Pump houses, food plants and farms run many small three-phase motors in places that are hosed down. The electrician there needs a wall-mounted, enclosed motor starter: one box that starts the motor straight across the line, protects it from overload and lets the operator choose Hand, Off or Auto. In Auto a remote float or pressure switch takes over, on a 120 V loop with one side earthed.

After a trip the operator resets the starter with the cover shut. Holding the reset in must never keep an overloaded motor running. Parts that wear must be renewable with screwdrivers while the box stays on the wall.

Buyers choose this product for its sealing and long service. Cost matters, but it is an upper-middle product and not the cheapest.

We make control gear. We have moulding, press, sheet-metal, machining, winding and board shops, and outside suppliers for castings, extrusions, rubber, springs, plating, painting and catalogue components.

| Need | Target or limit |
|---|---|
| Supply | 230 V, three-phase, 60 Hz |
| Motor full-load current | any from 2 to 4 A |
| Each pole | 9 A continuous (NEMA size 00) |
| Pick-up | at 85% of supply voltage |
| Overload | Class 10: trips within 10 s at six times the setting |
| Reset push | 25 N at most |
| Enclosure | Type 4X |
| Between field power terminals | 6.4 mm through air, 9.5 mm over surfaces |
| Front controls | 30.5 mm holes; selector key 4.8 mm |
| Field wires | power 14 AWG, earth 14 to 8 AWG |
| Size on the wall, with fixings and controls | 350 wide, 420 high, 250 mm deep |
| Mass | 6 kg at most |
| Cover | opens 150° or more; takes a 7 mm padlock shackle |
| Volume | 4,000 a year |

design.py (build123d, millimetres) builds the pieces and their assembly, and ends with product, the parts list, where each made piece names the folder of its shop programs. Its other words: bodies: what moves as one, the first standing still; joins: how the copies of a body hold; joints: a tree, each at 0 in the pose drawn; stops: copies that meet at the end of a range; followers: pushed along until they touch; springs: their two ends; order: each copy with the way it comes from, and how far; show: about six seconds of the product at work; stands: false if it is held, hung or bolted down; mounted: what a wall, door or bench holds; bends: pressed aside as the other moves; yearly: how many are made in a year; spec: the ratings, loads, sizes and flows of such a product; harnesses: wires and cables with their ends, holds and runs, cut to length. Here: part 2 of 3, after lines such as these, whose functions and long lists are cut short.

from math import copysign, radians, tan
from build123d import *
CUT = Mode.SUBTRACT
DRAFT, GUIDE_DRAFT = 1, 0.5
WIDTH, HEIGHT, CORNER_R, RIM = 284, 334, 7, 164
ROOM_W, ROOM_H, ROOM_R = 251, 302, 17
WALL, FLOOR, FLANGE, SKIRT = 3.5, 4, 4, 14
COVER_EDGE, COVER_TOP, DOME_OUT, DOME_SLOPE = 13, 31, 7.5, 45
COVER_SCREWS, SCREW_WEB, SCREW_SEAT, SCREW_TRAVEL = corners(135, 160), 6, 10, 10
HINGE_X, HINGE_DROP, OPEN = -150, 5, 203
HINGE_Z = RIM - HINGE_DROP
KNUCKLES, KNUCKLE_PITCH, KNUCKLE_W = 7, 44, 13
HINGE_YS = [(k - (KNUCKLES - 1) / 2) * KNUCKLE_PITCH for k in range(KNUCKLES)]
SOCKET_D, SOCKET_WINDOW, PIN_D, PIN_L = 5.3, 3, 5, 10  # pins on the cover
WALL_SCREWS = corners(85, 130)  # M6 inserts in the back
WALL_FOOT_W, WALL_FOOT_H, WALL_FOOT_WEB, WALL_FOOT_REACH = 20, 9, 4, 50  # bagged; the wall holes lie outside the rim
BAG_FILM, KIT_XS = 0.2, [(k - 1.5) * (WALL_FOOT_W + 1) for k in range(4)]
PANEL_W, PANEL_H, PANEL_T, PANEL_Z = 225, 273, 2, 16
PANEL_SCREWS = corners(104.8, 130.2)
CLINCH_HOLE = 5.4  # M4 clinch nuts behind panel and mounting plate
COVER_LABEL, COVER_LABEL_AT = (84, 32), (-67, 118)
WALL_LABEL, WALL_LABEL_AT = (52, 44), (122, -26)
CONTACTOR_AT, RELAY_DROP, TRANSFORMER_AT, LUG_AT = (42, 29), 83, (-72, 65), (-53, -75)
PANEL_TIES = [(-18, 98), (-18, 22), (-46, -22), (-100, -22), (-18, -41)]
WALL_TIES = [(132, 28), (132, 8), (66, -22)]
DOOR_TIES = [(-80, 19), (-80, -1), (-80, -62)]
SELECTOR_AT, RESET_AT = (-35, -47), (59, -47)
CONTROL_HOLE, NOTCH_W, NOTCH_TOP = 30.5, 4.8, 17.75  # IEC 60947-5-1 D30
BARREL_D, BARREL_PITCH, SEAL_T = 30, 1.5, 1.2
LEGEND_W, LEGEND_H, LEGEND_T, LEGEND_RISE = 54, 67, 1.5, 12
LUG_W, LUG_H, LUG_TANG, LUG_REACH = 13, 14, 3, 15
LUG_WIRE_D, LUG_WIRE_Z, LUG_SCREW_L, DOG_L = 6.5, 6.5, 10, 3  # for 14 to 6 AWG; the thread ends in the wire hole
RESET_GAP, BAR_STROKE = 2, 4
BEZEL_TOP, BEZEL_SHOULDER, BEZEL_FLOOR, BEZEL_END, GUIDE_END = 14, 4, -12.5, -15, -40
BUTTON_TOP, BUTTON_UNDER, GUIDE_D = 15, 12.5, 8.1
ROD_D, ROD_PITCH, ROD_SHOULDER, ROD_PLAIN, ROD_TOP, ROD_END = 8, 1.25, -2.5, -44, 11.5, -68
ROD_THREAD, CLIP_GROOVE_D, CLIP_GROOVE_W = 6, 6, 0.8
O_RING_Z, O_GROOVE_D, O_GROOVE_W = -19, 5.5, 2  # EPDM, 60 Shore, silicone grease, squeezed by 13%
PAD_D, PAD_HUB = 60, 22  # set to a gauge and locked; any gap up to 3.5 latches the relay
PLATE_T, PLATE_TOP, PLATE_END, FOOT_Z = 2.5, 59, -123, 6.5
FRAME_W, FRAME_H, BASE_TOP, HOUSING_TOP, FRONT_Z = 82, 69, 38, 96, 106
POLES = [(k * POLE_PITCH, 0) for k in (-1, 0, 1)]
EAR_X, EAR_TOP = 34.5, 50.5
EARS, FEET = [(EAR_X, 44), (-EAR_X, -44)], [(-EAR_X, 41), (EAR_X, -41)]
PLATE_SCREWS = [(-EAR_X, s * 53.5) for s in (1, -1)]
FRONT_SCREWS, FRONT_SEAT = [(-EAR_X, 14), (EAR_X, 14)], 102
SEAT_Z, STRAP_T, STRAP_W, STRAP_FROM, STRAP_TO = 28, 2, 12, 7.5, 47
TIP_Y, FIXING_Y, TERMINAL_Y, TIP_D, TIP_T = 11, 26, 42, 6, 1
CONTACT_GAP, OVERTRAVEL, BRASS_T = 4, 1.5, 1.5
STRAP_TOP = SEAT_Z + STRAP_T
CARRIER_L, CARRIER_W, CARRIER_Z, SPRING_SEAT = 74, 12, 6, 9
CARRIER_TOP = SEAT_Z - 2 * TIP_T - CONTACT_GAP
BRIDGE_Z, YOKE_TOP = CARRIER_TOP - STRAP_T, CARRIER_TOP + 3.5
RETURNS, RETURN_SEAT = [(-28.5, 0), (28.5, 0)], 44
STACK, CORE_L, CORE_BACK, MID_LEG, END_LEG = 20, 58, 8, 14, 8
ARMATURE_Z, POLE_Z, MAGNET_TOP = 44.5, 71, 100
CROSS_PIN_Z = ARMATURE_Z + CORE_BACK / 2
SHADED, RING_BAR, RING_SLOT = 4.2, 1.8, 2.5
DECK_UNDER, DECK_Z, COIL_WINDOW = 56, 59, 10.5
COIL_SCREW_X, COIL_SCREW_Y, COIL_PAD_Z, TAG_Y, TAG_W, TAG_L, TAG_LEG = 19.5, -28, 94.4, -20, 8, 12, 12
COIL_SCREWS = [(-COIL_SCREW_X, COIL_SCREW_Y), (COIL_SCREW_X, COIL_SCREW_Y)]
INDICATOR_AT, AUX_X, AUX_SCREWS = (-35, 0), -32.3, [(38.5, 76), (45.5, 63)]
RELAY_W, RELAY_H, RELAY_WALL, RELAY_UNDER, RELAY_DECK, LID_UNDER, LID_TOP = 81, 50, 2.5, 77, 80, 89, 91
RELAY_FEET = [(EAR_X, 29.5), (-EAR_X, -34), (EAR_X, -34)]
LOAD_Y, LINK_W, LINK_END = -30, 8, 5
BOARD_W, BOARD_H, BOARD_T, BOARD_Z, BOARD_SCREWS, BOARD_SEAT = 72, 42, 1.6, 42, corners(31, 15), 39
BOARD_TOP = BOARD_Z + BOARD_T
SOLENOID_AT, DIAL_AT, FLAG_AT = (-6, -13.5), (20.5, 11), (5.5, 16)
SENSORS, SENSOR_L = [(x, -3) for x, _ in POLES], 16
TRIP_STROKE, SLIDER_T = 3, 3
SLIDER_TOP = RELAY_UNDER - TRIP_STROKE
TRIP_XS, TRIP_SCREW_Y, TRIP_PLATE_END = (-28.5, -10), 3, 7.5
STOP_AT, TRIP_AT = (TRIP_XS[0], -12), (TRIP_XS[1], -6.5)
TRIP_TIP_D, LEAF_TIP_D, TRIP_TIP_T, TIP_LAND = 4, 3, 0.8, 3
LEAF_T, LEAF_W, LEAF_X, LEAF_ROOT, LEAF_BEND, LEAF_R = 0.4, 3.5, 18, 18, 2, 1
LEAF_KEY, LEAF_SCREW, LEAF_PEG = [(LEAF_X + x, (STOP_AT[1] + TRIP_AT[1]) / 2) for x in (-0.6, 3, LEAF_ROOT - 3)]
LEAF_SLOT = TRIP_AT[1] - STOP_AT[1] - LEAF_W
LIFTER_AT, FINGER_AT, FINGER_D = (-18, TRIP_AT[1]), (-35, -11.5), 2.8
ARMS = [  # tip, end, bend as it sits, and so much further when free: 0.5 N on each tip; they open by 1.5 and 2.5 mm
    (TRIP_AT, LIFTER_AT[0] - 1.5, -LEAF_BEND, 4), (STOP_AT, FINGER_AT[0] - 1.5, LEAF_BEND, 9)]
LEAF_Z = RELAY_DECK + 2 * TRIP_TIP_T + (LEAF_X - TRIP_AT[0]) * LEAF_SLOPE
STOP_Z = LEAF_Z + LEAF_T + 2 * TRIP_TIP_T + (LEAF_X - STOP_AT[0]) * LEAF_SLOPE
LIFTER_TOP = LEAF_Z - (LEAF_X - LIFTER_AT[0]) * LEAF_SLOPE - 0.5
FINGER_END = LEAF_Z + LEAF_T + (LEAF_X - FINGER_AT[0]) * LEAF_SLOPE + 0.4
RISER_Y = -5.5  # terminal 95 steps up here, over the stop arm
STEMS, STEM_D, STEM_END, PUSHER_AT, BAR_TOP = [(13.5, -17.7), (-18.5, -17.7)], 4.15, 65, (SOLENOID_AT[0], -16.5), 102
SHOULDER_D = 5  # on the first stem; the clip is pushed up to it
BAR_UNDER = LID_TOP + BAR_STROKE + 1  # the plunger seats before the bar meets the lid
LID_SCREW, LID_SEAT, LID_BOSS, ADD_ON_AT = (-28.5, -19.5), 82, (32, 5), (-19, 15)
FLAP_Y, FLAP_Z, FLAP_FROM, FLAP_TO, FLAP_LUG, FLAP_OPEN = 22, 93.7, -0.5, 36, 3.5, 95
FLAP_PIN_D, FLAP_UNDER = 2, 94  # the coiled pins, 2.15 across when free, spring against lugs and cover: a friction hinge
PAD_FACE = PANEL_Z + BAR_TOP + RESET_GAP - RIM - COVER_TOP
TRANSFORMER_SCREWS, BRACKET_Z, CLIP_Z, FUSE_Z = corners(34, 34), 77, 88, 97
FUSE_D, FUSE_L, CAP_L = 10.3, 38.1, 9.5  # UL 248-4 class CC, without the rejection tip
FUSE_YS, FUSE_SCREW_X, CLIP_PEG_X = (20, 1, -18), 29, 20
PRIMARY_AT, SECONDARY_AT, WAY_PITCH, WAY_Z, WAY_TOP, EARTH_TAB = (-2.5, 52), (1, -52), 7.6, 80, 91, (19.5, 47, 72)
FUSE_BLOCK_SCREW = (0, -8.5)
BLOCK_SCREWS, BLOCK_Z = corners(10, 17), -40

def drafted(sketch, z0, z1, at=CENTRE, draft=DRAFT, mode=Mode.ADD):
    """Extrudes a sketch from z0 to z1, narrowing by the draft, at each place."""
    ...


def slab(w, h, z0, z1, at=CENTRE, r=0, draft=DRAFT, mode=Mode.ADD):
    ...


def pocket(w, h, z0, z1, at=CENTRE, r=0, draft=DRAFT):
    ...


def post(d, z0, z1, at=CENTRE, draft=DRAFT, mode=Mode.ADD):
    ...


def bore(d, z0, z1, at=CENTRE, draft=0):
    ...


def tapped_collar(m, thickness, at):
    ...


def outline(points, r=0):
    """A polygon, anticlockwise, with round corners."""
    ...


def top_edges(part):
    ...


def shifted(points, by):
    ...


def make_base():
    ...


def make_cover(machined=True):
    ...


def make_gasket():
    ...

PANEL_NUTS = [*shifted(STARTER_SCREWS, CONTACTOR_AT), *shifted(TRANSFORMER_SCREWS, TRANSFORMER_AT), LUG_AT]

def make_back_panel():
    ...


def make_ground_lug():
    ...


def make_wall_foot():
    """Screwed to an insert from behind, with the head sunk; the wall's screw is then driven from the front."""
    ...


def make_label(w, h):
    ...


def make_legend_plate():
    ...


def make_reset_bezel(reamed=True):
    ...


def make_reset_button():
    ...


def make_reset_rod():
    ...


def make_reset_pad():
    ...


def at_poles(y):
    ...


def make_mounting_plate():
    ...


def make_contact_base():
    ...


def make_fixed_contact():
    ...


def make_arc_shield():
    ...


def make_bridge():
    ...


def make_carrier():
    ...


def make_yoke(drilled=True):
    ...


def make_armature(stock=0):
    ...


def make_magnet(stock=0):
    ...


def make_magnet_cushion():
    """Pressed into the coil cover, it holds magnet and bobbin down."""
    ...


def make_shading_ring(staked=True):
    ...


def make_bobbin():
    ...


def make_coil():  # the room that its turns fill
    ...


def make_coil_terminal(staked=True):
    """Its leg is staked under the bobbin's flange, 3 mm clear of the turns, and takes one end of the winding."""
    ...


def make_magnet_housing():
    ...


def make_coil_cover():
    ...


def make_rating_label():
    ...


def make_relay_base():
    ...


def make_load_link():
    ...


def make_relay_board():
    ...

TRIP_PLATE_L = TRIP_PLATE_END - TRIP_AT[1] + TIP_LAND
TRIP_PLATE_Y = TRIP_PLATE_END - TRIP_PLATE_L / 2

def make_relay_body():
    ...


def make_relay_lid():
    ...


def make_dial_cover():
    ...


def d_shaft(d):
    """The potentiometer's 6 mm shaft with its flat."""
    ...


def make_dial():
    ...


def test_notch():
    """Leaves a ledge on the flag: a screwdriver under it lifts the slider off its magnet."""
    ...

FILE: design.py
def make_trip_slider():
    under = SLIDER_TOP - SLIDER_T
    plan = [(-20.5, -12.5), (-12, -12.5), (-12, -19.5), (0, -19.5), (10.5, -9), (10.5, 18.5), (0.5, 18.5), (0.5, -4), (-20.5, -4)]
    with BuildPart() as part:
        drafted(outline(plan, 1), under, SLIDER_TOP)
        post(8.5, under, under - 6, [SOLENOID_AT])
        bore(3.92, under - 6, under, [SOLENOID_AT])
        post(3, SLIDER_TOP, LIFTER_TOP, [LIFTER_AT], GUIDE_DRAFT)
        slab(8, 3, SLIDER_TOP, LID_TOP - 0.5, [FLAG_AT], r=0.6, draft=GUIDE_DRAFT)
        add(test_notch(), mode=CUT)
    return part.part


def arm_frame(bend):
    """At the leaf's root, along one of its arms."""
    return Pos(LEAF_X, 0) * Rot(0, bend, 0) * Pos(-LEAF_X, 0)


def make_trip_leaf():
    with BuildPart() as part:
        slab(LEAF_ROOT, LEAF_SLOT + 2 * LEAF_W, 0, LEAF_T, [(LEAF_X + LEAF_ROOT / 2, LEAF_PEG[1])], draft=0)
        pocket(1, LEAF_SLOT, 0, LEAF_T, [(LEAF_X, LEAF_PEG[1])], draft=0)
        for (x, y), end_x, bend, _ in ARMS:
            slab(LEAF_X + 0.1 - end_x, LEAF_W, 0, LEAF_T, [arm_frame(bend) * Pos((LEAF_X + 0.1 + end_x) / 2, y)], draft=0)
            bore(LEAF_TIP_D / 2, 0, LEAF_T, [arm_frame(bend) * Pos(x, y)])
        bore(2.4, 0, LEAF_T, [LEAF_SCREW, LEAF_PEG])
    return part.part


def make_trip_terminal():
    with BuildPart() as part:
        slab(TAG_W, TRIP_PLATE_L, 0, BRASS_T, [(0, TRIP_PLATE_Y)], r=1, draft=0)
        tapped_collar(3, BRASS_T, (0, TRIP_SCREW_Y))
        bore(TRIP_TIP_D / 2, 0, BRASS_T, [(0, TRIP_AT[1])])
    return part.part


STOP_RISE = STOP_Z - RELAY_DECK + BRASS_T


def make_stop_terminal():
    front, tip = RISER_Y - BRASS_T, STOP_AT[1] - TIP_LAND
    inner, outer = [(RISER_Y, BRASS_T), (front, STOP_RISE)], [(RISER_Y, STOP_RISE + BRASS_T), (front, 0)]
    with BuildPart() as part:
        with BuildSketch(Plane.YZ) as side:
            Polygon((TRIP_PLATE_END, 0), (TRIP_PLATE_END, BRASS_T), inner[0], outer[0],
                    (tip, STOP_RISE + BRASS_T), (tip, STOP_RISE), inner[1], outer[1], align=None)
            for places, r in ((inner, BRASS_T), (outer, 2 * BRASS_T)):
                fillet([side.vertices().sort_by_distance(p)[0] for p in places], r)
        extrude(amount=TAG_W / 2, both=True)
        tapped_collar(3, BRASS_T, (0, TRIP_SCREW_Y))
        bore(TRIP_TIP_D / 2, STOP_RISE, STOP_RISE + BRASS_T, [(0, STOP_AT[1])])
    return part.part


def make_reset_bar():
    plan = [(-37, -13), (-21, -13), (-21, -20.3), (17, -20.3), (17, -11.7), (-15.5, -11.7), (-15.5, -5.5), (-21, -5.5), (-21, -8.5), (-37, -8.5)]
    roof = BAR_TOP - 2.5
    with BuildPart() as part:
        drafted(outline(plan, 0.8), BAR_UNDER, BAR_TOP)
        pocket(34, 5, BAR_UNDER, roof, [(-2, -15.8)])
        pocket(2, 7, BAR_UNDER, roof, [(-18, -11)])
        pocket(10, 10, BAR_TOP, BAR_TOP - 1, [(-37, -11)])  # step at the left end
        bore(3, roof, BAR_TOP, [(1.5, -16)], DRAFT)
        post(STEM_D, roof, STEM_END, STEMS, GUIDE_DRAFT)
        post(SHOULDER_D, roof, LID_UNDER, STEMS[:1], GUIDE_DRAFT)
        post(STEM_D, roof, SLIDER_TOP + BAR_STROKE, [PUSHER_AT], GUIDE_DRAFT)
        post(FINGER_D, roof, FINGER_END, [FINGER_AT], GUIDE_DRAFT)
    return part.part


# ---------------------------------------------------------------- Springs

# Wire, outside diameter, active coils, free and fitted length
CONTACT_SPRING = (0.6, 6.2, 7, 14, BRIDGE_Z - SPRING_SEAT)  # 3.2 to 4.8 N
RETURN_SPRING = (0.6, 8, 6, 22.5, RETURN_SEAT - YOKE_TOP)  # 2.2 to 5.2 N
BAR_SPRING = (0.45, 6, 4, 10.5, LID_UNDER - 0.5 - RELAY_DECK)  # 1.2 to 3.7 N
RESET_SPRING = (1, 16, 7, 44, BUTTON_UNDER - BEZEL_FLOOR)  # 7 to 9.3 N


def make_ring(outer, inner, height):
    with BuildPart() as part:
        post(outer, 0, height, draft=0)
        bore(inner, 0, height)
    return part.part


def make_spring(wire, outer, coils, free, fitted):  # the room that its coils fill
    return make_ring(outer, outer - 2 * wire, fitted)


# ---------------------------------------------------------------- Bought parts

def make_screw(d, length, head_d, head_h, plate=0, washer=0, slotted=False):
    """A cross-recessed or slotted pan head screw, which may carry a square clamp plate or a lock washer."""
    seat = 1 if plate else 0.5 if washer else 0
    with BuildPart() as part:
        post(head_d, seat, seat + head_h, draft=0)
        fillet(top_edges(part), head_h / 2)
        post(d, seat, -length, draft=0)
        chamfer(part.edges().sort_by(Axis.Z)[0], d / 8)
        if slotted:
            pocket(d / 4, head_d + 1, seat + head_h, seat + 0.6 * head_h, draft=0)
        else:
            pocket(d / 5, d, seat + head_h, seat + head_h / 2, [Rot(0, 0, 0), Rot(0, 0, 90)], draft=0)
        if plate:
            slab(plate, plate, 0, seat, r=0.8, draft=0)
        if washer:
            post(washer, 0, seat, draft=0)
    return part.part


def make_clinch_nut():
    with BuildPart() as part:
        add(make_ring(7.9, 4, 2))
        add(make_ring(CLINCH_HOLE, 4, -0.9))
    return part.part


def make_cover_screw():
    """Its waist turns freely in the cover once the thread has run into the base."""
    with BuildPart() as part:
        add(make_screw(5, 16, 9.5, 3.7))
        add(make_ring(6, 3.8, -SCREW_SEAT), mode=CUT)
    return part.part


def make_pin(d, length, slotted=False):
    with BuildPart() as part:
        post(d, 0, length, draft=0)
        chamfer(part.edges().filter_by(GeomType.CIRCLE), d / 10)
        if slotted:
            pocket(d, d / 6, length, length - d / 4, draft=0)
    return part.part


def make_lug_screw():
    """Its dog point presses the wire onto the floor of the lug."""
    with BuildPart() as part:
        add(make_pin(6, LUG_SCREW_L, slotted=True))
        add(make_ring(7, 4, DOG_L), mode=CUT)
        fillet(part.faces().sort_by(Axis.Z)[0].edges(), 0.4)
    return part.part


def make_contact_rivet(d, height, grip):
    """Silver and tin oxide on a copper shank, with its tail as staked."""
    with BuildPart() as part:
        post(d, 0, height, draft=0)
        fillet(top_edges(part), 0.6)
        post(d / 2, 0, -grip, draft=0)
        post(0.75 * d, -grip, -grip - d / 10, draft=0)
    return part.part


def make_nut(d, flats, height):
    with BuildPart() as part:
        with BuildSketch():
            RegularPolygon(flats / 2, 6, major_radius=False)
            Circle(d / 2, mode=CUT)
        extrude(amount=height)
    return part.part


def make_earth_screw():
    with BuildPart() as part:
        add(make_screw(4, 8, 6.5, 3.5, washer=10.5))
        add(make_nut(5, 7, 4))
    return part.part


def make_e_clip():
    with BuildPart() as part:
        add(make_ring(12, CLIP_GROOVE_D, 0.7))
        pocket(8, 4.8, 0, 0.7, [(4, 0)], draft=0)
    return part.part


def make_o_ring():
    with BuildPart() as part:
        Torus((O_GROOVE_D + 1.5) / 2, 0.75)
    return part.part


def make_tie_mount():
    with BuildPart() as part:
        slab(19, 19, 0, 1.5, r=1, draft=0)
        slab(23, 1.2, 1.5, 2.5, [Rot(0, 0, 45), Rot(0, 0, -45)], draft=0)
        slab(11, 11, 1.5, 4.5, draft=25)
        pocket(3.4, 14, 1.5, 3.2, [Rot(0, 0, 0), Rot(0, 0, 90)], draft=0)
    return part.part


def make_selector_body():
    flange = -WALL - SEAL_T
    with BuildPart() as part:
        post(BARREL_D, flange, 8, draft=0)
        slab(NOTCH_W - 0.4, 4, -WALL, LEGEND_T - 0.5, [(0, NOTCH_TOP - 2.3)], r=1.5, draft=0)  # key for cover and legend plate
        slab(40, 40, flange, -17, r=5, draft=0)
        blocks = [(x, 0) for x, _ in BLOCK_SCREWS[:2]]
        slab(19, 44, -17, BLOCK_Z, blocks, r=1, draft=0)
        slab(19, 23, BLOCK_Z, BLOCK_Z - 6, blocks, r=1, draft=0)
        bore(20, 0, 8)
        bore(3, BLOCK_Z, BLOCK_Z + 7, BLOCK_SCREWS)
    return part.part


def make_selector_knob():
    with BuildPart() as part:
        drafted(outline([(-5, -14), (5, -14), (3.5, 14.2), (-3.5, 14.2)], 2.5), 9, 22, draft=3)
        fillet(top_edges(part), 1.2)
        pocket(3, 15, 22, 21.6, [(0, 7.5)], r=1.2, draft=0)  # the pointer that its position is read by
        post(29.5, 8, 11, draft=20)
        post(19.9, 0, 8, draft=0)
    return part.part


def make_selector_ring():
    with BuildPart() as part:
        add(make_ring(35, BARREL_D, 7))
        fillet(top_edges(part), 1.5)
        bore(1.4, 0, 7, PolarLocations(17.8, 36).local_locations)  # knurl
    return part.part


def make_aux_block():
    with BuildPart() as part:
        slab(10.6, 46.5, DECK_Z, HOUSING_TOP, [(AUX_X, 10.75)], draft=0)
        for y, z in AUX_SCREWS:
            slab(10.6, 15, DECK_Z, z, [(AUX_X, y - 4.2)], draft=0)
        for y, z in AUX_SCREWS:
            bore(3, z, z - 7, [(AUX_X, y)])
        bore(9.8, DECK_Z, HOUSING_TOP, FRONT_SCREWS[:1])
        pocket(3.2, 8.2, DECK_Z, HOUSING_TOP, [INDICATOR_AT], draft=0)
    return part.part


def make_aux_plunger():
    with BuildPart() as part:
        slab(3, 8, YOKE_TOP, FRONT_Z - 1, r=0.5, draft=0)
    return part.part


def make_current_transformer():
    with BuildPart() as part:
        with BuildSketch(Plane.XZ) as face:
            Rectangle(18, 21, align=(Align.CENTER, Align.MAX))
            fillet(face.vertices().group_by(Axis.Y)[0], 8)
            with Locations((0, STRAP_TOP + STRAP_T / 2 - BOARD_Z)):
                Circle(4.5, mode=CUT)
        extrude(amount=SENSOR_L / 2, both=True)
    return part.part


def make_solenoid():
    with BuildPart() as part:
        slab(16, 13, 0, 20, r=1, draft=0)
        bore(4.1, 6, 20)
    return part.part


def make_potentiometer():
    with BuildPart() as part:
        slab(10, 11, 0, 7, r=1, draft=0)
        bore(6.1, 2, 7)
    return part.part


def make_potentiometer_shaft():
    with BuildPart() as part:
        post(6, 2, 23, draft=0)
        drafted(d_shaft(6), 23, 35, draft=0)
    return part.part


def make_transformer_core():
    with BuildPart() as part:
        slab(78, 82, 0, 1.5, r=4, draft=0)
        slab(76, 44, 1.5, 66, r=1, draft=0)
        add(make_transformer_winding(), mode=CUT)
        bore(5, 0, 1.5, TRANSFORMER_SCREWS)
        slab(44, 44, 66, BRACKET_Z - 1.5, draft=0)
        slab(44, 90, BRACKET_Z - 1.5, BRACKET_Z, r=1, draft=0)  # terminal bracket with two tongues and an earth tab
        slab(10, 10, BRACKET_Z - 1.5, BRACKET_Z, [(x, y - copysign(4, y)) for x, y in (PRIMARY_AT, SECONDARY_AT)], draft=0)
        x, y, z = EARTH_TAB
        slab(6.3, 2, z - 0.4, BRACKET_Z, [(x, y - 2)], draft=0)
        slab(6.3, 3, z - 0.4, z + 0.4, [(x, y - 1.5)], draft=0)
        bore(3, BRACKET_Z, BRACKET_Z - 8, [FUSE_BLOCK_SCREW])
    return part.part


def make_transformer_winding():
    with BuildPart() as part:
        slab(51, 76, 15, 53, r=12, draft=0)
        pocket(25.4, 44, 15, 53, draft=0)
    return part.part


def ways(count, at=(0, 0)):
    return shifted([((k - (count - 1) / 2) * WAY_PITCH, 0) for k in range(count)], at)


def make_terminal_block(count):
    """Wires enter from +y."""
    with BuildPart() as part:
        slab(count * WAY_PITCH, 13, BRACKET_Z - 3, WAY_TOP, [(0, 2.5)], r=0.5, draft=0)
        slab(WAY_PITCH - 1.2, 9, BRACKET_Z - 3, 84, shifted(ways(count), (0, -8)), draft=0)
        pocket(40, 6, BRACKET_Z - 1.5, BRACKET_Z, [(0, -10)], draft=0)
        pocket(9.92, 10, BRACKET_Z - 1.48, BRACKET_Z - 0.02, [(0, -4)], draft=0)  # grips the bracket's tongue
        pocket(4, 4, 84, 81, shifted(ways(count), (0, -7)), draft=0)
        bore(5, WAY_TOP, WAY_TOP - 7, ways(count))
        pocket(5, 6, WAY_Z - 2.5, WAY_Z + 2.5, shifted(ways(count), (0, 9)), draft=0)
    return part.part


def make_fuse_block():
    rows = [(0, y) for y in FUSE_YS]
    with BuildPart() as part:
        slab(74, 58, BRACKET_Z, 101, rows[1:2], r=1, draft=0)
        pocket(80, 16, 101, CLIP_Z, rows, draft=0)
        pocket(22, 80, 101, CLIP_Z, draft=15)
        bore(3.4, BRACKET_Z, CLIP_Z, [FUSE_BLOCK_SCREW])
        bore(3, CLIP_Z, CLIP_Z - 5, [(x, y) for x in (-CLIP_PEG_X, CLIP_PEG_X) for y in FUSE_YS])
    return part.part


def make_fuse_clip():
    with BuildPart() as part:
        with BuildSketch(Plane.YZ.offset(FUSE_L / 2 - CAP_L + 0.5)):
            with Locations((0, CLIP_Z)):
                Rectangle(7, 6, align=(Align.CENTER, Align.MIN))
            with Locations((0, FUSE_Z)):
                Circle(FUSE_D / 2 + 0.6)
                Circle(FUSE_D / 2 - 0.04, mode=CUT)
                Rectangle(FUSE_D - 1.4, 8, align=(Align.CENTER, Align.MIN), mode=CUT)
        extrude(amount=CAP_L - 1)
        slab(25, 11, CLIP_Z, CLIP_Z + 1, [(FUSE_SCREW_X - 6.5, 0)], draft=0)
        slab(12, 11, CLIP_Z, CLIP_Z + 6, [(FUSE_SCREW_X, 0)], draft=0)
        slab(0.8, 6, CLIP_Z, FUSE_Z + 3, [(FUSE_L / 2 + 0.6, 0)], draft=0)  # end stop
        post(3.06, CLIP_Z, CLIP_Z - 4, [(CLIP_PEG_X, 0)], draft=0)
        bore(3, CLIP_Z, CLIP_Z + 6, [(FUSE_SCREW_X, 0)])
    return part.part


def make_bag(thick, mouth):
    with BuildPart() as part:
        for film, mode in ((0, Mode.ADD), (BAG_FILM, CUT)):
            with BuildSketch(Plane.YZ) as side:
                Polygon((film, film), (thick - film, film), (thick - film, 75), (mouth - film, 112), (film, 112), align=None)
                fillet(side.vertices().group_by(Axis.X)[-1], 9 - film)
            extrude(amount=44 - film, both=True, mode=mode)
    return part.part


def make_leaflet():
    with BuildPart() as part:
        Box(80, 9, 76, align=(Align.CENTER, Align.MIN, Align.MIN))
    return part.part


# ---------------------------------------------------------------- Frames

FLIP, ALONG_X = Rot(0, 180, 0), Rot(0, 90, 0)
BOX = Pos(0, 0, HEIGHT / 2) * Rot(90, 0, 0)
PANEL = BOX * Pos(0, 0, PANEL_Z)
CONTACTOR = PANEL * Pos(*CONTACTOR_AT)
RELAY = CONTACTOR * Pos(0, -RELAY_DROP)
LEAF = RELAY * Pos(0, 0, LEAF_Z)
TRANSFORMER = PANEL * Pos(*TRANSFORMER_AT)
DOOR = BOX * Pos(HINGE_X, 0, HINGE_Z) * Rot(0, -OPEN, 0) * Pos(-HINGE_X, 0, HINGE_DROP)
SELECTOR = DOOR * Pos(*SELECTOR_AT, COVER_TOP)
RESET = DOOR * Pos(*RESET_AT, COVER_TOP)
LEFT_WALL = BOX * Pos(-ROOM_W / 2, 0, RIM) * Rot(0, -90 - DRAFT, 0) * Pos(-RIM, 0)  # x is the depth, -z the room
BAGS = [BOX * Pos(x, -ROOM_H / 2, RIM) * Rot(DRAFT, 0, 0) * Pos(0, 0, -122) for x in (-64, 64)]


def placed(piece, frame, points, z=0, turn=Rot()):
    return [frame * Pos(x, y, z) * turn * piece for x, y in points]


if __name__ == "__main__":
    insert, tip, tie_mount = make_ring(6, 5, -8), make_contact_rivet(TIP_D, TIP_T, STRAP_T), make_tie_mount()
    screw_m4, long_m4 = make_screw(4, 8, 8, 3.1, washer=8.2), make_screw(4, 12, 8, 3.1, washer=8.2)
    power_screw, control_screw = make_screw(4, 8, 7, 2.8, plate=9), make_screw(3, 5, 5.6, 2.2, plate=7)
    tapping, small_tapping = make_screw(2.9, 9.5, 5.5, 2.4), make_screw(2.2, 6.5, 4.2, 1.8)
    clinch_nut, fixed_contact, clip = make_clinch_nut(), make_fixed_contact(), make_fuse_clip()
    trip_tip, leaf_tip = make_contact_rivet(TRIP_TIP_D, TRIP_TIP_T, BRASS_T), make_contact_rivet(LEAF_TIP_D, TRIP_TIP_T, LEAF_T)
    half_turns = (Rot(), Rot(0, 0, 180))
    assembly = Compound(children=[
        BOX * make_base(),  # Base-1
        *placed(insert, BOX, COVER_SCREWS, RIM),  # Insert
        *placed(insert, PANEL, PANEL_SCREWS, -PANEL_T),  # Insert
        *placed(make_ring(7, 6, -8), BOX, WALL_SCREWS, 0, FLIP),  # Wall insert
        PANEL * make_back_panel(),  # Back panel-1
        *placed(clinch_nut, PANEL, PANEL_NUTS, -PANEL_T, FLIP),  # Clinch nut
        *placed(clinch_nut, CONTACTOR, FEET, 0, FLIP),  # Clinch nut
        *placed(make_screw(5, 10, 9.5, 3.7), PANEL, PANEL_SCREWS),  # Panel screw
        PANEL * Pos(*LUG_AT) * make_ground_lug(),  # Ground lug-1
        PANEL * Pos(*LUG_AT) * Pos(0, -LUG_REACH, LUG_H - LUG_SCREW_L + 0.5) * make_lug_screw(),  # Lug screw-1
        PANEL * Pos(*LUG_AT, LUG_TANG) * make_earth_screw(),  # Earth screw-1
        *placed(tie_mount, PANEL, PANEL_TIES),  # Tie mount
        *placed(tie_mount, LEFT_WALL, WALL_TIES, 0, FLIP),  # Tie mount
        *placed(tie_mount, DOOR, DOOR_TIES, COVER_TOP - WALL, FLIP),  # Tie mount
        LEFT_WALL * Pos(*WALL_LABEL_AT) * FLIP * make_label(*WALL_LABEL),  # Wall label-1

        DOOR * make_cover(),  # Cover-1
        DOOR * Pos(HINGE_X, HINGE_YS[0] - KNUCKLE_W - 0.5, -HINGE_DROP) * Rot(90, 0, 0) * make_ring(10, PIN_D - 0.06, 0.5),  # Hinge clip-1
        DOOR * make_gasket(),  # Gasket-1
        DOOR * Pos(*COVER_LABEL_AT, COVER_TOP) * make_label(*COVER_LABEL),  # Cover label-1
        *placed(make_cover_screw(), DOOR, COVER_SCREWS, SCREW_SEAT + SCREW_TRAVEL),  # Cover screw
        SELECTOR * make_legend_plate(),  # Legend plate-1
        SELECTOR * make_selector_body(),  # Selector switch-1
        SELECTOR * make_selector_knob(),  # Selector knob-1
        SELECTOR * Pos(0, 0, LEGEND_T) * make_selector_ring(),  # Selector ring-1
        SELECTOR * Pos(0, 0, -WALL) * FLIP * make_ring(40, BARREL_D, 1.5),  # Selector washer-1
        RESET * make_ring(35, BARREL_D, 1.5),  # Sealing washer-1
        RESET * make_reset_bezel(),  # Reset bezel-1
        RESET * Pos(0, 0, -WALL) * FLIP * make_nut(BARREL_D, 36, 6),  # Bezel nut-1
        RESET * make_reset_button(),  # Reset button-1
        RESET * make_reset_rod(),  # Reset rod-1
        RESET * Pos(0, 0, BEZEL_FLOOR) * make_spring(*RESET_SPRING),  # Reset spring-1
        RESET * Pos(0, 0, O_RING_Z) * make_o_ring(),  # O-ring-1
        RESET * Pos(0, 0, GUIDE_END - 0.7) * make_e_clip(),  # E-clip-1
        RESET * Pos(0, 0, PAD_FACE) * make_reset_pad(),  # Reset pad-1
        RESET * Pos(0, 0, PAD_FACE + PAD_HUB) * make_nut(ROD_D, 13, 4),  # Lock nut-1

        CONTACTOR * make_mounting_plate(),  # Mounting plate-1
        CONTACTOR * make_contact_base(),  # Contact base-1
        *placed(long_m4, CONTACTOR, FEET, FOOT_Z),  # Foot screw
        *placed(screw_m4, CONTACTOR, PLATE_SCREWS, PLATE_T),  # Screw M4
        *[c for turn in half_turns for c in placed(fixed_contact, CONTACTOR, POLES, SEAT_Z, turn)],  # Fixed contact
        *placed(tip, CONTACTOR, at_poles(TIP_Y), SEAT_Z, FLIP),  # Contact tip
        *placed(tip, CONTACTOR, at_poles(TIP_Y), CARRIER_TOP),  # Contact tip
        *placed(tapping, CONTACTOR, at_poles(FIXING_Y), STRAP_TOP),  # Contact screw
        *placed(tapping, CONTACTOR, RETURNS, YOKE_TOP),  # Yoke screw
        CONTACTOR * make_carrier(),  # Carrier-1
        *placed(make_spring(*CONTACT_SPRING), CONTACTOR, POLES, SPRING_SEAT),  # Contact spring
        *placed(make_bridge(), CONTACTOR, POLES, BRIDGE_Z),  # Bridge
        CONTACTOR * make_yoke(),  # Yoke-1
        CONTACTOR * Pos(0, 0, BASE_TOP) * make_arc_shield(),  # Arc shield-1
        CONTACTOR * Pos(0, 0, ARMATURE_Z) * make_armature(),  # Armature-1
        CONTACTOR * Pos(-13, 0, CROSS_PIN_Z) * ALONG_X * make_ring(3.04, 1.8, 26),  # Spring pin-1
        *placed(make_spring(*RETURN_SPRING), CONTACTOR, RETURNS, YOKE_TOP),  # Return spring
        CONTACTOR * make_magnet_housing(),  # Magnet housing-1
        *placed(make_screw(4.2, 25, 8, 3.5, slotted=True), CONTACTOR, EARS, EAR_TOP),  # Housing screw
        CONTACTOR * make_bobbin(),  # Bobbin-1
        CONTACTOR * make_coil(),  # Coil-1
        *placed(make_coil_terminal(), CONTACTOR, [(x, TAG_Y) for x, _ in COIL_SCREWS], COIL_PAD_Z),  # Coil terminal
        CONTACTOR * Pos(0, 0, MAGNET_TOP) * FLIP * make_magnet(),  # Magnet core-1
        *[CONTACTOR * turn * Pos(0, (CORE_L - SHADED) / 2, POLE_Z + RING_SLOT) * FLIP * make_shading_ring() for turn in half_turns],  # Shading ring
        CONTACTOR * Pos(0, 0, MAGNET_TOP) * make_magnet_cushion(),  # Magnet cushion-1
        CONTACTOR * make_aux_block(),  # Auxiliary contact-1
        CONTACTOR * Pos(*INDICATOR_AT) * make_aux_plunger(),  # Auxiliary plunger-1
        CONTACTOR * make_coil_cover(),  # Coil cover-1
        *placed(make_screw(4.2, 16, 8, 3.5, slotted=True), CONTACTOR, FRONT_SCREWS, FRONT_SEAT),  # Front screw
        CONTACTOR * Pos(0, 0, FRONT_Z) * make_rating_label(),  # Rating label-1
        *placed(power_screw, CONTACTOR, shifted(POLES, (0, TERMINAL_Y)), STRAP_TOP),  # Power terminal screw
        *placed(power_screw, CONTACTOR, shifted(POLES, (0, -TERMINAL_Y)), STRAP_TOP + STRAP_T),  # Power terminal screw
        *placed(control_screw, CONTACTOR, COIL_SCREWS, COIL_PAD_Z + BRASS_T),  # Terminal screw
        *[CONTACTOR * Pos(AUX_X, y, z) * control_screw for y, z in AUX_SCREWS],  # Terminal screw

        RELAY * make_relay_base(),  # Relay base-1
        *placed(long_m4, RELAY, RELAY_FEET, FOOT_Z),  # Foot screw
        *placed(make_load_link(), RELAY, shifted(POLES, (0, LOAD_Y)), STRAP_TOP),  # Load link
        *placed(power_screw, RELAY, shifted(POLES, (0, LOAD_Y)), STRAP_TOP + STRAP_T),  # Power terminal screw
        RELAY * Pos(0, 0, BOARD_Z) * make_relay_board(),  # Relay board-1
        *placed(make_current_transformer(), RELAY, SENSORS, BOARD_Z),  # Current transformer
        RELAY * Pos(*SOLENOID_AT, BOARD_TOP) * make_solenoid(),  # Trip solenoid-1
        RELAY * Pos(*SOLENOID_AT, BOARD_TOP + 6) * make_pin(4, 21.4),  # Trip plunger-1
        RELAY * Pos(*DIAL_AT, BOARD_TOP) * make_potentiometer(),  # Potentiometer-1
        RELAY * Pos(*DIAL_AT, BOARD_TOP) * make_potentiometer_shaft(),  # Potentiometer shaft-1
        RELAY * make_trip_slider(),  # Trip slider-1
        RELAY * make_relay_body(),  # Relay body-1
        *placed(make_screw(2.9, 13, 5.5, 2.4), RELAY, BOARD_SCREWS, BOARD_SEAT, FLIP),  # Relay screw
        RELAY * Pos(TRIP_AT[0], 0, RELAY_DECK - BRASS_T) * make_trip_terminal(),  # Trip terminal-1
        RELAY * Pos(STOP_AT[0], 0, RELAY_DECK - BRASS_T) * make_stop_terminal(),  # Stop terminal-1
        RELAY * Pos(*TRIP_AT, RELAY_DECK) * trip_tip,  # Trip tip-1
        RELAY * Pos(*STOP_AT, STOP_Z) * FLIP * trip_tip,  # Trip tip-2
        *placed(control_screw, RELAY, [(x, TRIP_SCREW_Y) for x in TRIP_XS], RELAY_DECK),  # Terminal screw
        LEAF * make_trip_leaf(),  # Trip leaf-1
        LEAF * arm_frame(-LEAF_BEND) * Pos(*TRIP_AT) * FLIP * leaf_tip,  # Leaf tip-1
        LEAF * arm_frame(LEAF_BEND) * Pos(*STOP_AT, LEAF_T) * leaf_tip,  # Leaf tip-2
        LEAF * Pos(*LEAF_SCREW, LEAF_T) * small_tapping,  # Small screw-1
        RELAY * make_relay_lid(),  # Relay lid-1
        RELAY * Pos(*LID_SCREW, LID_SEAT) * small_tapping,  # Small screw-2
        RELAY * Pos(*LID_BOSS, RELAY_UNDER) * FLIP * tapping,  # Lid screw-1
        RELAY * make_reset_bar(),  # Reset bar-1
        RELAY * Pos(*STEMS[0], LID_UNDER - 0.5) * make_ring(9, 3.9, 0.5),  # Push-on clip-1
        RELAY * Pos(*STEMS[0], RELAY_DECK) * make_spring(*BAR_SPRING),  # Bar spring-1
        RELAY * Pos(*DIAL_AT) * make_dial(),  # Dial-1
        RELAY * make_dial_cover(),  # Dial cover-1
        *placed(make_ring(FLAP_PIN_D + 0.04, 1.2, 8), RELAY, [(FLAP_FROM - FLAP_LUG, FLAP_Y), (FLAP_TO + FLAP_LUG - 8, FLAP_Y)], FLAP_Z, ALONG_X),  # Flap pin

        TRANSFORMER * make_transformer_core(),  # Transformer-1
        TRANSFORMER * make_transformer_winding(),  # Transformer winding-1
        *placed(screw_m4, TRANSFORMER, TRANSFORMER_SCREWS, 1.5),  # Screw M4
        TRANSFORMER * Pos(*PRIMARY_AT) * make_terminal_block(4),  # Primary terminals-1
        TRANSFORMER * Pos(*SECONDARY_AT) * half_turns[1] * make_terminal_block(3),  # Secondary terminals-1
        *placed(make_pin(5, 4.5, slotted=True), TRANSFORMER, ways(4, PRIMARY_AT) + ways(3, SECONDARY_AT), WAY_TOP - 5.5),  # Block screw
        TRANSFORMER * make_fuse_block(),  # Fuse block-1
        TRANSFORMER * Pos(*FUSE_BLOCK_SCREW, CLIP_Z) * make_screw(3, 16, 5.6, 2.4),  # Screw M3-1
        *[c for turn in half_turns for c in placed(clip, TRANSFORMER, [(0, y) for y in FUSE_YS], 0, turn)],  # Fuse clip
        *placed(control_screw, TRANSFORMER, [(s * FUSE_SCREW_X, y) for s in (1, -1) for y in FUSE_YS], CLIP_Z + 6),  # Terminal screw
        *placed(make_pin(FUSE_D - 0.5, FUSE_L - 2 * CAP_L), TRANSFORMER, [(CAP_L - FUSE_L / 2, y) for y in FUSE_YS], FUSE_Z, ALONG_X),  # Fuse
        *placed(make_pin(FUSE_D, CAP_L), TRANSFORMER, [(x, y) for x in (FUSE_L / 2 - CAP_L, -FUSE_L / 2) for y in FUSE_YS], FUSE_Z, ALONG_X),  # Fuse cap
        *placed(control_screw, SELECTOR, BLOCK_SCREWS, BLOCK_Z, FLIP),  # Terminal screw

        BAGS[0] * make_bag(14, WALL_FOOT_H + 1),  # Screw bag-1
        *[BAGS[0] * Pos(x, BAG_FILM + WALL_FOOT_H, 40) * Rot(90, 0, 0) * make_wall_foot() for x in KIT_XS],  # Wall foot
        *[BAGS[0] * Pos(x, BAG_FILM + 6, 22) * make_screw(6, 12, 12, 4.6) for x in KIT_XS],  # Wall screw
        BAGS[1] * make_bag(20, 3),  # Leaflet bag-1
        BAGS[1] * Pos(0, BAG_FILM, 6) * make_leaflet(),  # Leaflet-1
    ])


# ---------------------------------------------------------------- Product

def point(frame, x=0, y=0, z=0):
    return [round(v, 3) for v in (frame * Pos(x, y, z)).position]


def way(frame, x=0, y=0, z=0):
    return [round(v, 6) for v in (frame * Pos(x, y, z)).position - frame.position]


def copies(name, last, first=1):
    return [f"{name}-{k}" for k in range(first, last + 1)]


def thread(d, pitch, z0, z1, at=(0, 0), male=False):
    return {"male": male, "d": d, "pitch": pitch, "from": [*at, z0], "to": [*at, z1]}


FRONT, BACK, UP, DOWN, RIGHT, LEFT = [0, -1, 0], [0, 1, 0], [0, 0, 1], [0, 0, -1], [1, 0, 0], [-1, 0, 0]
OUTSIDE, INSIDE = way(DOOR, z=1), way(DOOR, z=-1)


def put(*names, side=FRONT, travel=120):
    return {"put": list(names), "from": side, "travel": travel}


def group(name, first, *steps, side=FRONT, travel=120):
    """Built aside, then put in."""
    return [{"group": name, "steps": [{"put": [first]}, *steps]}, put("@" + name, side=side, travel=travel)]


def joint(name, kind, on, at, axis, limits, **more):
    return {"name": name, "type": kind, "on": on, "moves": name, "at": at, "axis": axis, "range": limits, **more}


def stop(name, at, *between):
    return {"joint": name, "at": at, "between": list(between)}


def spring(copy, frame, at, lower, z, upper, sizes):
    return {"copy": copy, "from": [lower, point(frame, *at, z)], "to": [upper, point(frame, *at, z + sizes[-1])]}


GREY, BLACK, RED, WHITE = "#d3d5d4 plastic", "black plastic", "#c0281e plastic", "white plastic"
MADE = {
    "Base": ("PC V0", GREY), "Cover": ("PC V0", GREY), "Wall foot": ("PC V0", GREY), "Gasket": ("foam", "black rubber"),
    "Back panel": ("aluminium 5052-H32", "aluminium"), "Ground lug": ("aluminium 6061-T6", "tin"),
    "Cover label": ("PET", WHITE), "Wall label": ("PET", WHITE), "Rating label": ("PET", WHITE),
    "Legend plate": ("acrylic", BLACK), "Reset bezel": ("PBT-GF30 V0", "#2b2d33 plastic"),
    "Reset button": ("PC V0", "#2aa5e6 plastic"), "Reset rod": ("stainless steel 303", "stainless steel"),
    "Reset pad": ("PBT-GF30 V0", BLACK), "Reset spring": ("stainless steel 304", "stainless steel"),
    "Mounting plate": ("steel DC01", "zinc steel"), "Contact base": ("BMC", BLACK), "Magnet housing": ("BMC", BLACK),
    "Coil cover": ("BMC", BLACK), "Carrier": ("BMC", BLACK), "Yoke": ("PBT-GF30 V0", BLACK),
    "Fixed contact": ("brass C260", "silver"), "Bridge": ("brass C260", "brass"), "Arc shield": ("vulcanised fibre", "#7d8184 plastic"),
    "Contact spring": ("spring steel", "steel"), "Return spring": ("spring steel", "steel"),
    "Armature": ("electrical steel M400-50A", "steel"), "Magnet core": ("electrical steel M400-50A", "steel"),
    "Shading ring": ("copper ETP", "copper"), "Bobbin": ("PBT-GF30 V0", BLACK), "Coil": ("copper winding", "copper"),
    "Coil terminal": ("brass C260", "tin"), "Load link": ("brass C260", "tin"), "Relay board": ("FR4", "green plastic"),
    "Relay base": ("PBT-GF30 V0", BLACK), "Relay body": ("PBT-GF30 V0", BLACK), "Relay lid": ("PBT-GF30 V0", BLACK),
    "Dial": ("PC V0", "#38383a plastic"), "Dial cover": ("PC V0", "clear"), "Trip slider": ("PBT-GF30 V0", RED),
    "Trip leaf": ("phosphor bronze", "bronze"), "Trip terminal": ("brass C260", "tin"), "Stop terminal": ("brass C260", "tin"),
    "Reset bar": ("PBT-GF30 V0", RED), "Bar spring": ("spring steel", "steel"), "Magnet cushion": ("silicone", "black rubber"),
}
TRANSFORMER_UNIT = "control transformer 240/120 V 50 VA with three-pole fuse block"
SELECTOR_UNIT = "selector switch 30 mm, three positions with detent, 2 NO 10 A 600 V"
AUX_UNIT = "auxiliary contact 1 NO 10 A 600 V with sprung plunger"
SOLENOID_UNIT = "magnetic latching solenoid 12 V, holds 5 N, 2 N release spring, 3 mm stroke, knurled plunger"
POT_UNIT, FUSE_UNIT = "potentiometer 9 mm 100k with D shaft", "time-delay fuse 10.3 x 38.1, 0.6 A 600 V"
SCREW_KIT, PAPERS = "four M6x12 wall screws in a zip bag", "instruction leaflet in a zip bag"
RIVETS = {"Contact tip": "head 6 x 1, shank 3 x 3.5", "Trip tip": "head 4 x 0.8, shank 2 x 2.5", "Leaf tip": "head 3 x 0.8, shank 1.5 x 1.2"}
BOUGHT = {
    "Insert": ("INSERT M5x8", "brass"), "Wall insert": ("INSERT M6x8", "brass"),
    "Panel screw": ("ISO7045 M5x10", "zinc steel"), "Cover screw": ("captive pan head screw M5x16 with 6 mm of thread, stainless", "stainless steel"),
    **{name: (f"{head} head screw M4x8 with captive toothed washer", "zinc steel") for name, head in (("Screw M4", "pan"), ("Earth screw", "hex"))},
    "Foot screw": ("pan head screw M4x12 with captive toothed washer", "zinc steel"), "Housing screw": ("TAPPING 4.2x25", "zinc steel"),
    **{name: ("TAPPING 2.9x9.5", "zinc steel") for name in ("Contact screw", "Yoke screw", "Lid screw")},
    "Relay screw": ("TAPPING 2.9x13", "zinc steel"), "Small screw": ("TAPPING 2.2x6.5", "zinc steel"),
    "Front screw": ("TAPPING 4.2x16", "zinc steel"), "Lug screw": ("slotted set screw with dog point ISO 7435 M6x10", "zinc steel"),
    **{name: (f"bimetal contact rivet, AgSnO2 on copper, {sizes}", "silver") for name, sizes in RIVETS.items()},
    "Hinge clip": ("toothed push-on shaft clip 5, stainless", "stainless steel"),
    "Power terminal screw": ("terminal screw M4x8 with captive clamp plate", "zinc steel"),
    "Terminal screw": ("terminal screw M3x5 with captive clamp plate", "zinc steel"),
    "Screw M3": ("ISO7045 M3x16", "zinc steel"), "Push-on clip": ("toothed push-on shaft clip 4", "blackened steel"),
    "Spring pin": ("spring pin ISO 8752 3x26", "blackened steel"), "Flap pin": ("light-duty coiled pin ISO 8751 2x8", "stainless steel"),
    "O-ring": ("ORING 5.5x1.5", "black rubber"), "E-clip": ("DIN6799 6", "stainless steel"), "Lock nut": ("ISO4035 M8", "stainless steel"),
    "Sealing washer": ("EPDM sealing washer 30 x 35 x 1.5", "black rubber"), "Bezel nut": ("nylon lock nut M30x1.5", BLACK),
    "Selector washer": ("EPDM sealing washer 30 x 40 x 1.5", "black rubber"), "Clinch nut": ("CLINCH M4", "zinc steel"),
    "Tie mount": ("adhesive cable tie mount 19 x 19", WHITE), "Selector ring": ("front ring nut M30x1.5", "chrome"),
    "Selector switch": (SELECTOR_UNIT, BLACK), "Selector knob": (SELECTOR_UNIT, BLACK),
    "Auxiliary contact": (AUX_UNIT, BLACK), "Auxiliary plunger": (AUX_UNIT, "#38383a plastic"),
    "Current transformer": ("PCB current transformer 2000:1 30 A, 9 mm window, 24 mm2 nanocrystalline core, 150 H, knee 13 V", BLACK),
    "Trip solenoid": (SOLENOID_UNIT, "zinc steel"), "Trip plunger": (SOLENOID_UNIT, "steel"),
    "Potentiometer": (POT_UNIT, "green plastic"), "Potentiometer shaft": (POT_UNIT, BLACK),
    "Transformer": (TRANSFORMER_UNIT, "zinc steel"), "Transformer winding": (TRANSFORMER_UNIT, "#c9bd72 plastic"),
    "Primary terminals": (TRANSFORMER_UNIT, "#d9622b plastic"), "Secondary terminals": (TRANSFORMER_UNIT, BLACK),
    "Block screw": (TRANSFORMER_UNIT, "zinc steel"), "Fuse block": (TRANSFORMER_UNIT, BLACK), "Fuse clip": (TRANSFORMER_UNIT, "nickel"),
    "Fuse": (FUSE_UNIT, WHITE), "Fuse cap": (FUSE_UNIT, "nickel"),
    "Screw bag": (SCREW_KIT, "clear"), "Wall screw": (SCREW_KIT, "stainless steel"),
    "Leaflet bag": (PAPERS, "clear"), "Leaflet": (PAPERS, "white paint"),
}

DETAILS = {
    "Reset bezel": {"threads": [thread(BARREL_D, BARREL_PITCH, BEZEL_END, -1, male=True)]},
    "Reset button": {"threads": [thread(ROD_THREAD, 1, ROD_SHOULDER, BUTTON_UNDER)]},
    "Reset pad": {"threads": [thread(ROD_D, ROD_PITCH, PAD_HUB, 3)]},
    "Reset rod": {"threads": [thread(ROD_THREAD, 1, ROD_TOP, ROD_SHOULDER + 2, male=True), thread(ROD_D, ROD_PITCH, ROD_END, ROD_PLAIN, male=True)]},
    "Cover": {"threads": [thread(5, 0.8, SCREW_WEB, SCREW_SEAT, p) for p in COVER_SCREWS]},
    "Trip leaf": {"flexible": True}, "Shading ring": {"set": True}, "Coil terminal": {"set": True},
    **{name: {"material": "copper", "set": True} for name in RIVETS},
    "Cover screw": {"material": "stainless steel 304", "threads": [thread(5, 0.8, -SCREW_SEAT, -16, male=True)]},
    "Block screw": {"threads": [thread(5, 0.8, 4.5, 0, male=True)]},
    "Primary terminals": {"material": "PA6", "threads": [thread(5, 0.8, WAY_TOP, WAY_TOP - 7, p) for p in ways(4)]},
    "Secondary terminals": {"material": "PA6", "threads": [thread(5, 0.8, WAY_TOP, WAY_TOP - 7, p) for p in ways(3)]},
    "Lug screw": {"threads": [thread(6, 1, LUG_SCREW_L, DOG_L, male=True)]},
    **{name: {"threads": [thread(4, 0.7, 0, -8, male=True)]} for name in ("Power terminal screw", "Screw M4", "Earth screw")},
    "Foot screw": {"threads": [thread(4, 0.7, 0, -12, male=True)]},
    "Terminal screw": {"threads": [thread(3, 0.5, 0, -5, male=True)]},
    "Bezel nut": {"material": "PA6", "threads": [thread(BARREL_D, BARREL_PITCH, 0, 6)]},
    "Selector ring": {"material": "zinc", "threads": [thread(BARREL_D, BARREL_PITCH, 0, 7)]},
    "Selector switch": {"material": "PA6", "grams": 70, "threads": [
        thread(BARREL_D, BARREL_PITCH, 8, 0, male=True), *[thread(3, 0.5, BLOCK_Z, BLOCK_Z + 7, p) for p in BLOCK_SCREWS]]},
    "Auxiliary contact": {"material": "PA6", "grams": 25, "threads": [thread(3, 0.5, z, z - 7, (AUX_X, y)) for y, z in AUX_SCREWS]},
    "Fuse clip": {"material": "phosphor bronze", "threads": [thread(3, 0.5, CLIP_Z + 6, CLIP_Z, (FUSE_SCREW_X, 0))]},
    "Transformer": {"grams": 900, "threads": [thread(3, 0.5, BRACKET_Z, BRACKET_Z - 8, FUSE_BLOCK_SCREW)]},
    "Transformer winding": {"material": "polyester film", "grams": 150},
    "Sealing washer": {"material": "rubber EPDM"}, "Selector washer": {"material": "rubber EPDM"},
    "Fuse": {"material": "melamine"}, "Fuse cap": {"material": "copper", "grams": 2},
    "Screw bag": {"material": "LDPE"}, "Leaflet bag": {"material": "LDPE"}, "Leaflet": {"material": "card"},
    **{name: {"material": "PA6"} for name in (
        "Tie mount", "Selector knob", "Auxiliary plunger", "Current transformer", "Potentiometer",
        "Potentiometer shaft", "Fuse block")},
}
PIECES = {name: {"folder": name.lower().replace(" ", "_"), "material": m, "finish": f, **DETAILS.get(name, {})} for name, (m, f) in MADE.items()}
PIECES |= {name: {"bought": b, "finish": f, **DETAILS.get(name, {})} for name, (b, f) in BOUGHT.items()}

THREE, FOUR = (1, 2, 3), (1, 2, 3, 4)
SCREW_TURN = SCREW_TRAVEL / 0.8 * 360
CONTACTOR_STEPS = [
    put(*copies("Clinch nut", 12, 11), side=BACK), put("Contact base-1"), put(*copies("Foot screw", 2)),
    put("Carrier-1"), put(*copies("Contact spring", 3)),
    *[s for k in THREE for s in group(f"bridge {k}", f"Bridge-{k}", put(f"Contact tip-{k + 6}", f"Contact tip-{k + 9}"))],
    put("Yoke-1"), put(*copies("Yoke screw", 2)),
    *[s for k in range(1, 7) for s in group(f"contact {k}", f"Fixed contact-{k}", put(f"Contact tip-{k}", side=BACK))],
    put(*copies("Contact screw", 6)), put("Arc shield-1"),
    put("Armature-1"), put("Spring pin-1", side=RIGHT), put(*copies("Return spring", 2)),
    put("Magnet housing-1"), put(*copies("Housing screw", 2)),
    *group("coil", "Bobbin-1", {"put": ["Coil-1"], "in_place": "wound"}, put(*copies("Coil terminal", 2))),
    *group("magnet", "Magnet core-1", put(*copies("Shading ring", 2), side=BACK)),
    put("Auxiliary contact-1", "Auxiliary plunger-1"), *group("front", "Coil cover-1", put("Magnet cushion-1", side=BACK)),
    put(*copies("Front screw", 2), "Rating label-1"), put(*copies("Terminal screw", 4), *copies("Power terminal screw", 3)),
]
RELAY_STEPS = [
    *group("board", "Relay board-1", put(*copies("Current transformer", 3), side=BACK), put("Potentiometer-1", "Potentiometer shaft-1"),
           {"group": "latch", "steps": [{"put": ["Trip solenoid-1", "Trip plunger-1"]}, put("Trip slider-1")]}, put("@latch")),
    put(*copies("Load link", 3), side=DOWN),
    *group("top", "Relay body-1", *group("terminal 96", "Trip terminal-1", put("Trip tip-1")),
           *group("leaf", "Trip leaf-1", put("Leaf tip-1", side=BACK), put("Leaf tip-2")), put("Small screw-1", "Bar spring-1"),
           *group("terminal 95", "Stop terminal-1", put("Trip tip-2", side=BACK)),
           *group("lid", "Relay lid-1", put("Reset bar-1"), put("Push-on clip-1", side=BACK)),
           put("Small screw-2"), put("Lid screw-1", side=BACK)),
    put(*copies("Relay screw", 4), side=BACK),
    put("Dial-1", *copies("Terminal screw", 6, 5), *copies("Power terminal screw", 9, 7)),
    put("Dial cover-1"), put("Flap pin-1", side=LEFT), put("Flap pin-2", side=RIGHT),
]
PANEL_STEPS = [
    put(*copies("Clinch nut", 10), side=BACK), *group("contactor", "Mounting plate-1", *CONTACTOR_STEPS), put(*copies("Screw M4", 2)),
    *group("relay", "Relay base-1", *RELAY_STEPS), put(*copies("Foot screw", 5, 3), *copies("Power terminal screw", 6, 4)),
    put("Transformer-1", "Transformer winding-1", "Primary terminals-1", "Secondary terminals-1",
        *copies("Block screw", 7), "Fuse block-1", *copies("Fuse clip", 6)),
    put("Screw M3-1", *copies("Screw M4", 6, 3), *copies("Terminal screw", 12, 7)),
    put("Ground lug-1", *copies("Tie mount", 5)), put("Earth screw-1", "Lug screw-1"),
]
DOOR_STEPS = [
    put("Gasket-1", *copies("Tie mount", 11, 9), side=INSIDE),
    put("Cover label-1", "Legend plate-1", "Sealing washer-1", *copies("Cover screw", 4), side=OUTSIDE),
    put("Selector washer-1", side=INSIDE),
    put("Selector switch-1", "Selector knob-1", side=INSIDE), put("Selector ring-1", "Reset bezel-1", side=OUTSIDE),
    put("Bezel nut-1", *copies("Terminal screw", 16, 13), side=INSIDE), put("Reset spring-1", side=OUTSIDE),
    *group("rod", "Reset rod-1", put("O-ring-1", "Reset button-1", side=OUTSIDE), side=OUTSIDE),
    put("E-clip-1", side=way(DOOR, x=-1), travel=15), put("Lock nut-1", side=INSIDE), put("Reset pad-1", side=INSIDE),
]


# Wiring. L1 and L2 feed the transformer through two fuses; X3 feeds the selector through the third. Hand goes to A1, Auto to
# terminal 3, which the installer's remote contact joins to A1. A2 returns through 95-96 to the earthed leg X1.
# The installer cuts the conduit entries and brings the fused supply, the motor leads and the earth wire.
# The two wires at X1 share a twin ferrule

def end(on, by, at, out, **more):
    return {"on": on, "by": by, "at": at, "out": out, **more}


def fuse_end(k, side):
    at = point(TRANSFORMER, side * (FUSE_SCREW_X + 4), FUSE_YS[k - 1] + 2, CLIP_Z + 7.5)
    return end(f"Fuse clip-{k if side > 0 else k + 3}", "screw", at, [side, 0, 0])


def block_end(on, at, side):
    return end(on, "ferrule", point(TRANSFORMER, at[0], at[1] + side * 9, WAY_Z), [0, 0, side])


def selector_end(k, aside=2):
    x, y = BLOCK_SCREWS[k]
    return end("Selector switch-1", "screw", point(SELECTOR, x + aside, y + copysign(4, y), BLOCK_Z - 1.5), UP if y > 0 else DOWN)


def coil_end(k, side):
    return end(f"Coil terminal-{k}", "screw", point(CONTACTOR, side * (COIL_SCREW_X + 2), COIL_SCREW_Y - 4, COIL_PAD_Z + 2), DOWN)


def trip_end(on, tip, side):
    return end(on, "screw", point(RELAY, tip[0] + side * 2, TRIP_SCREW_Y + 4, RELAY_DECK + 1.5), UP)


def tie(k, frame, at, z, along):
    return {"tie": f"Tie mount-{k}", "at": point(frame, *at, z), "along": along}


def run(start, length, finish, *via, **more):
    """A stretch of wire, led through places over the panel."""
    return {"via": [start, length, *[point(PANEL, *p) for p in via], finish], **more}


def wire(net, start, finish, colour):
    return [net, start + ".1", finish + ".1", f"AWG18 {colour} 600 V", 0.5]


TIE_Z = 8
HARNESSES = [
    {"name": "Control", "after": "@door",
     "ends": {
         **{f"L{k}": end(f"Fixed contact-{k}", "fork M4", point(CONTACTOR, POLES[k - 1][0], TERMINAL_Y, STRAP_TOP), UP, row=FRONT) for k in (1, 2)},
         **{f"F{k}": fuse_end(k, 1) for k in THREE}, "F3in": fuse_end(3, -1),
         "X1": block_end("Secondary terminals-1", ways(3, SECONDARY_AT)[0], -1),
         "X3": block_end("Secondary terminals-1", ways(3, SECONDARY_AT)[2], -1),
         "earth": end("Transformer-1", "spade 6.3", point(TRANSFORMER, *EARTH_TAB), UP),
         "aux3": end("Auxiliary contact-1", "screw", point(CONTACTOR, AUX_X + 2, AUX_SCREWS[0][0] + 4, AUX_SCREWS[0][1] + 1), UP),
         "A1": coil_end(1, -1), "OL96": trip_end("Trip terminal-1", TRIP_AT, 1),
         "hand": selector_end(0), "auto": selector_end(1), "common": selector_end(3, -2)},
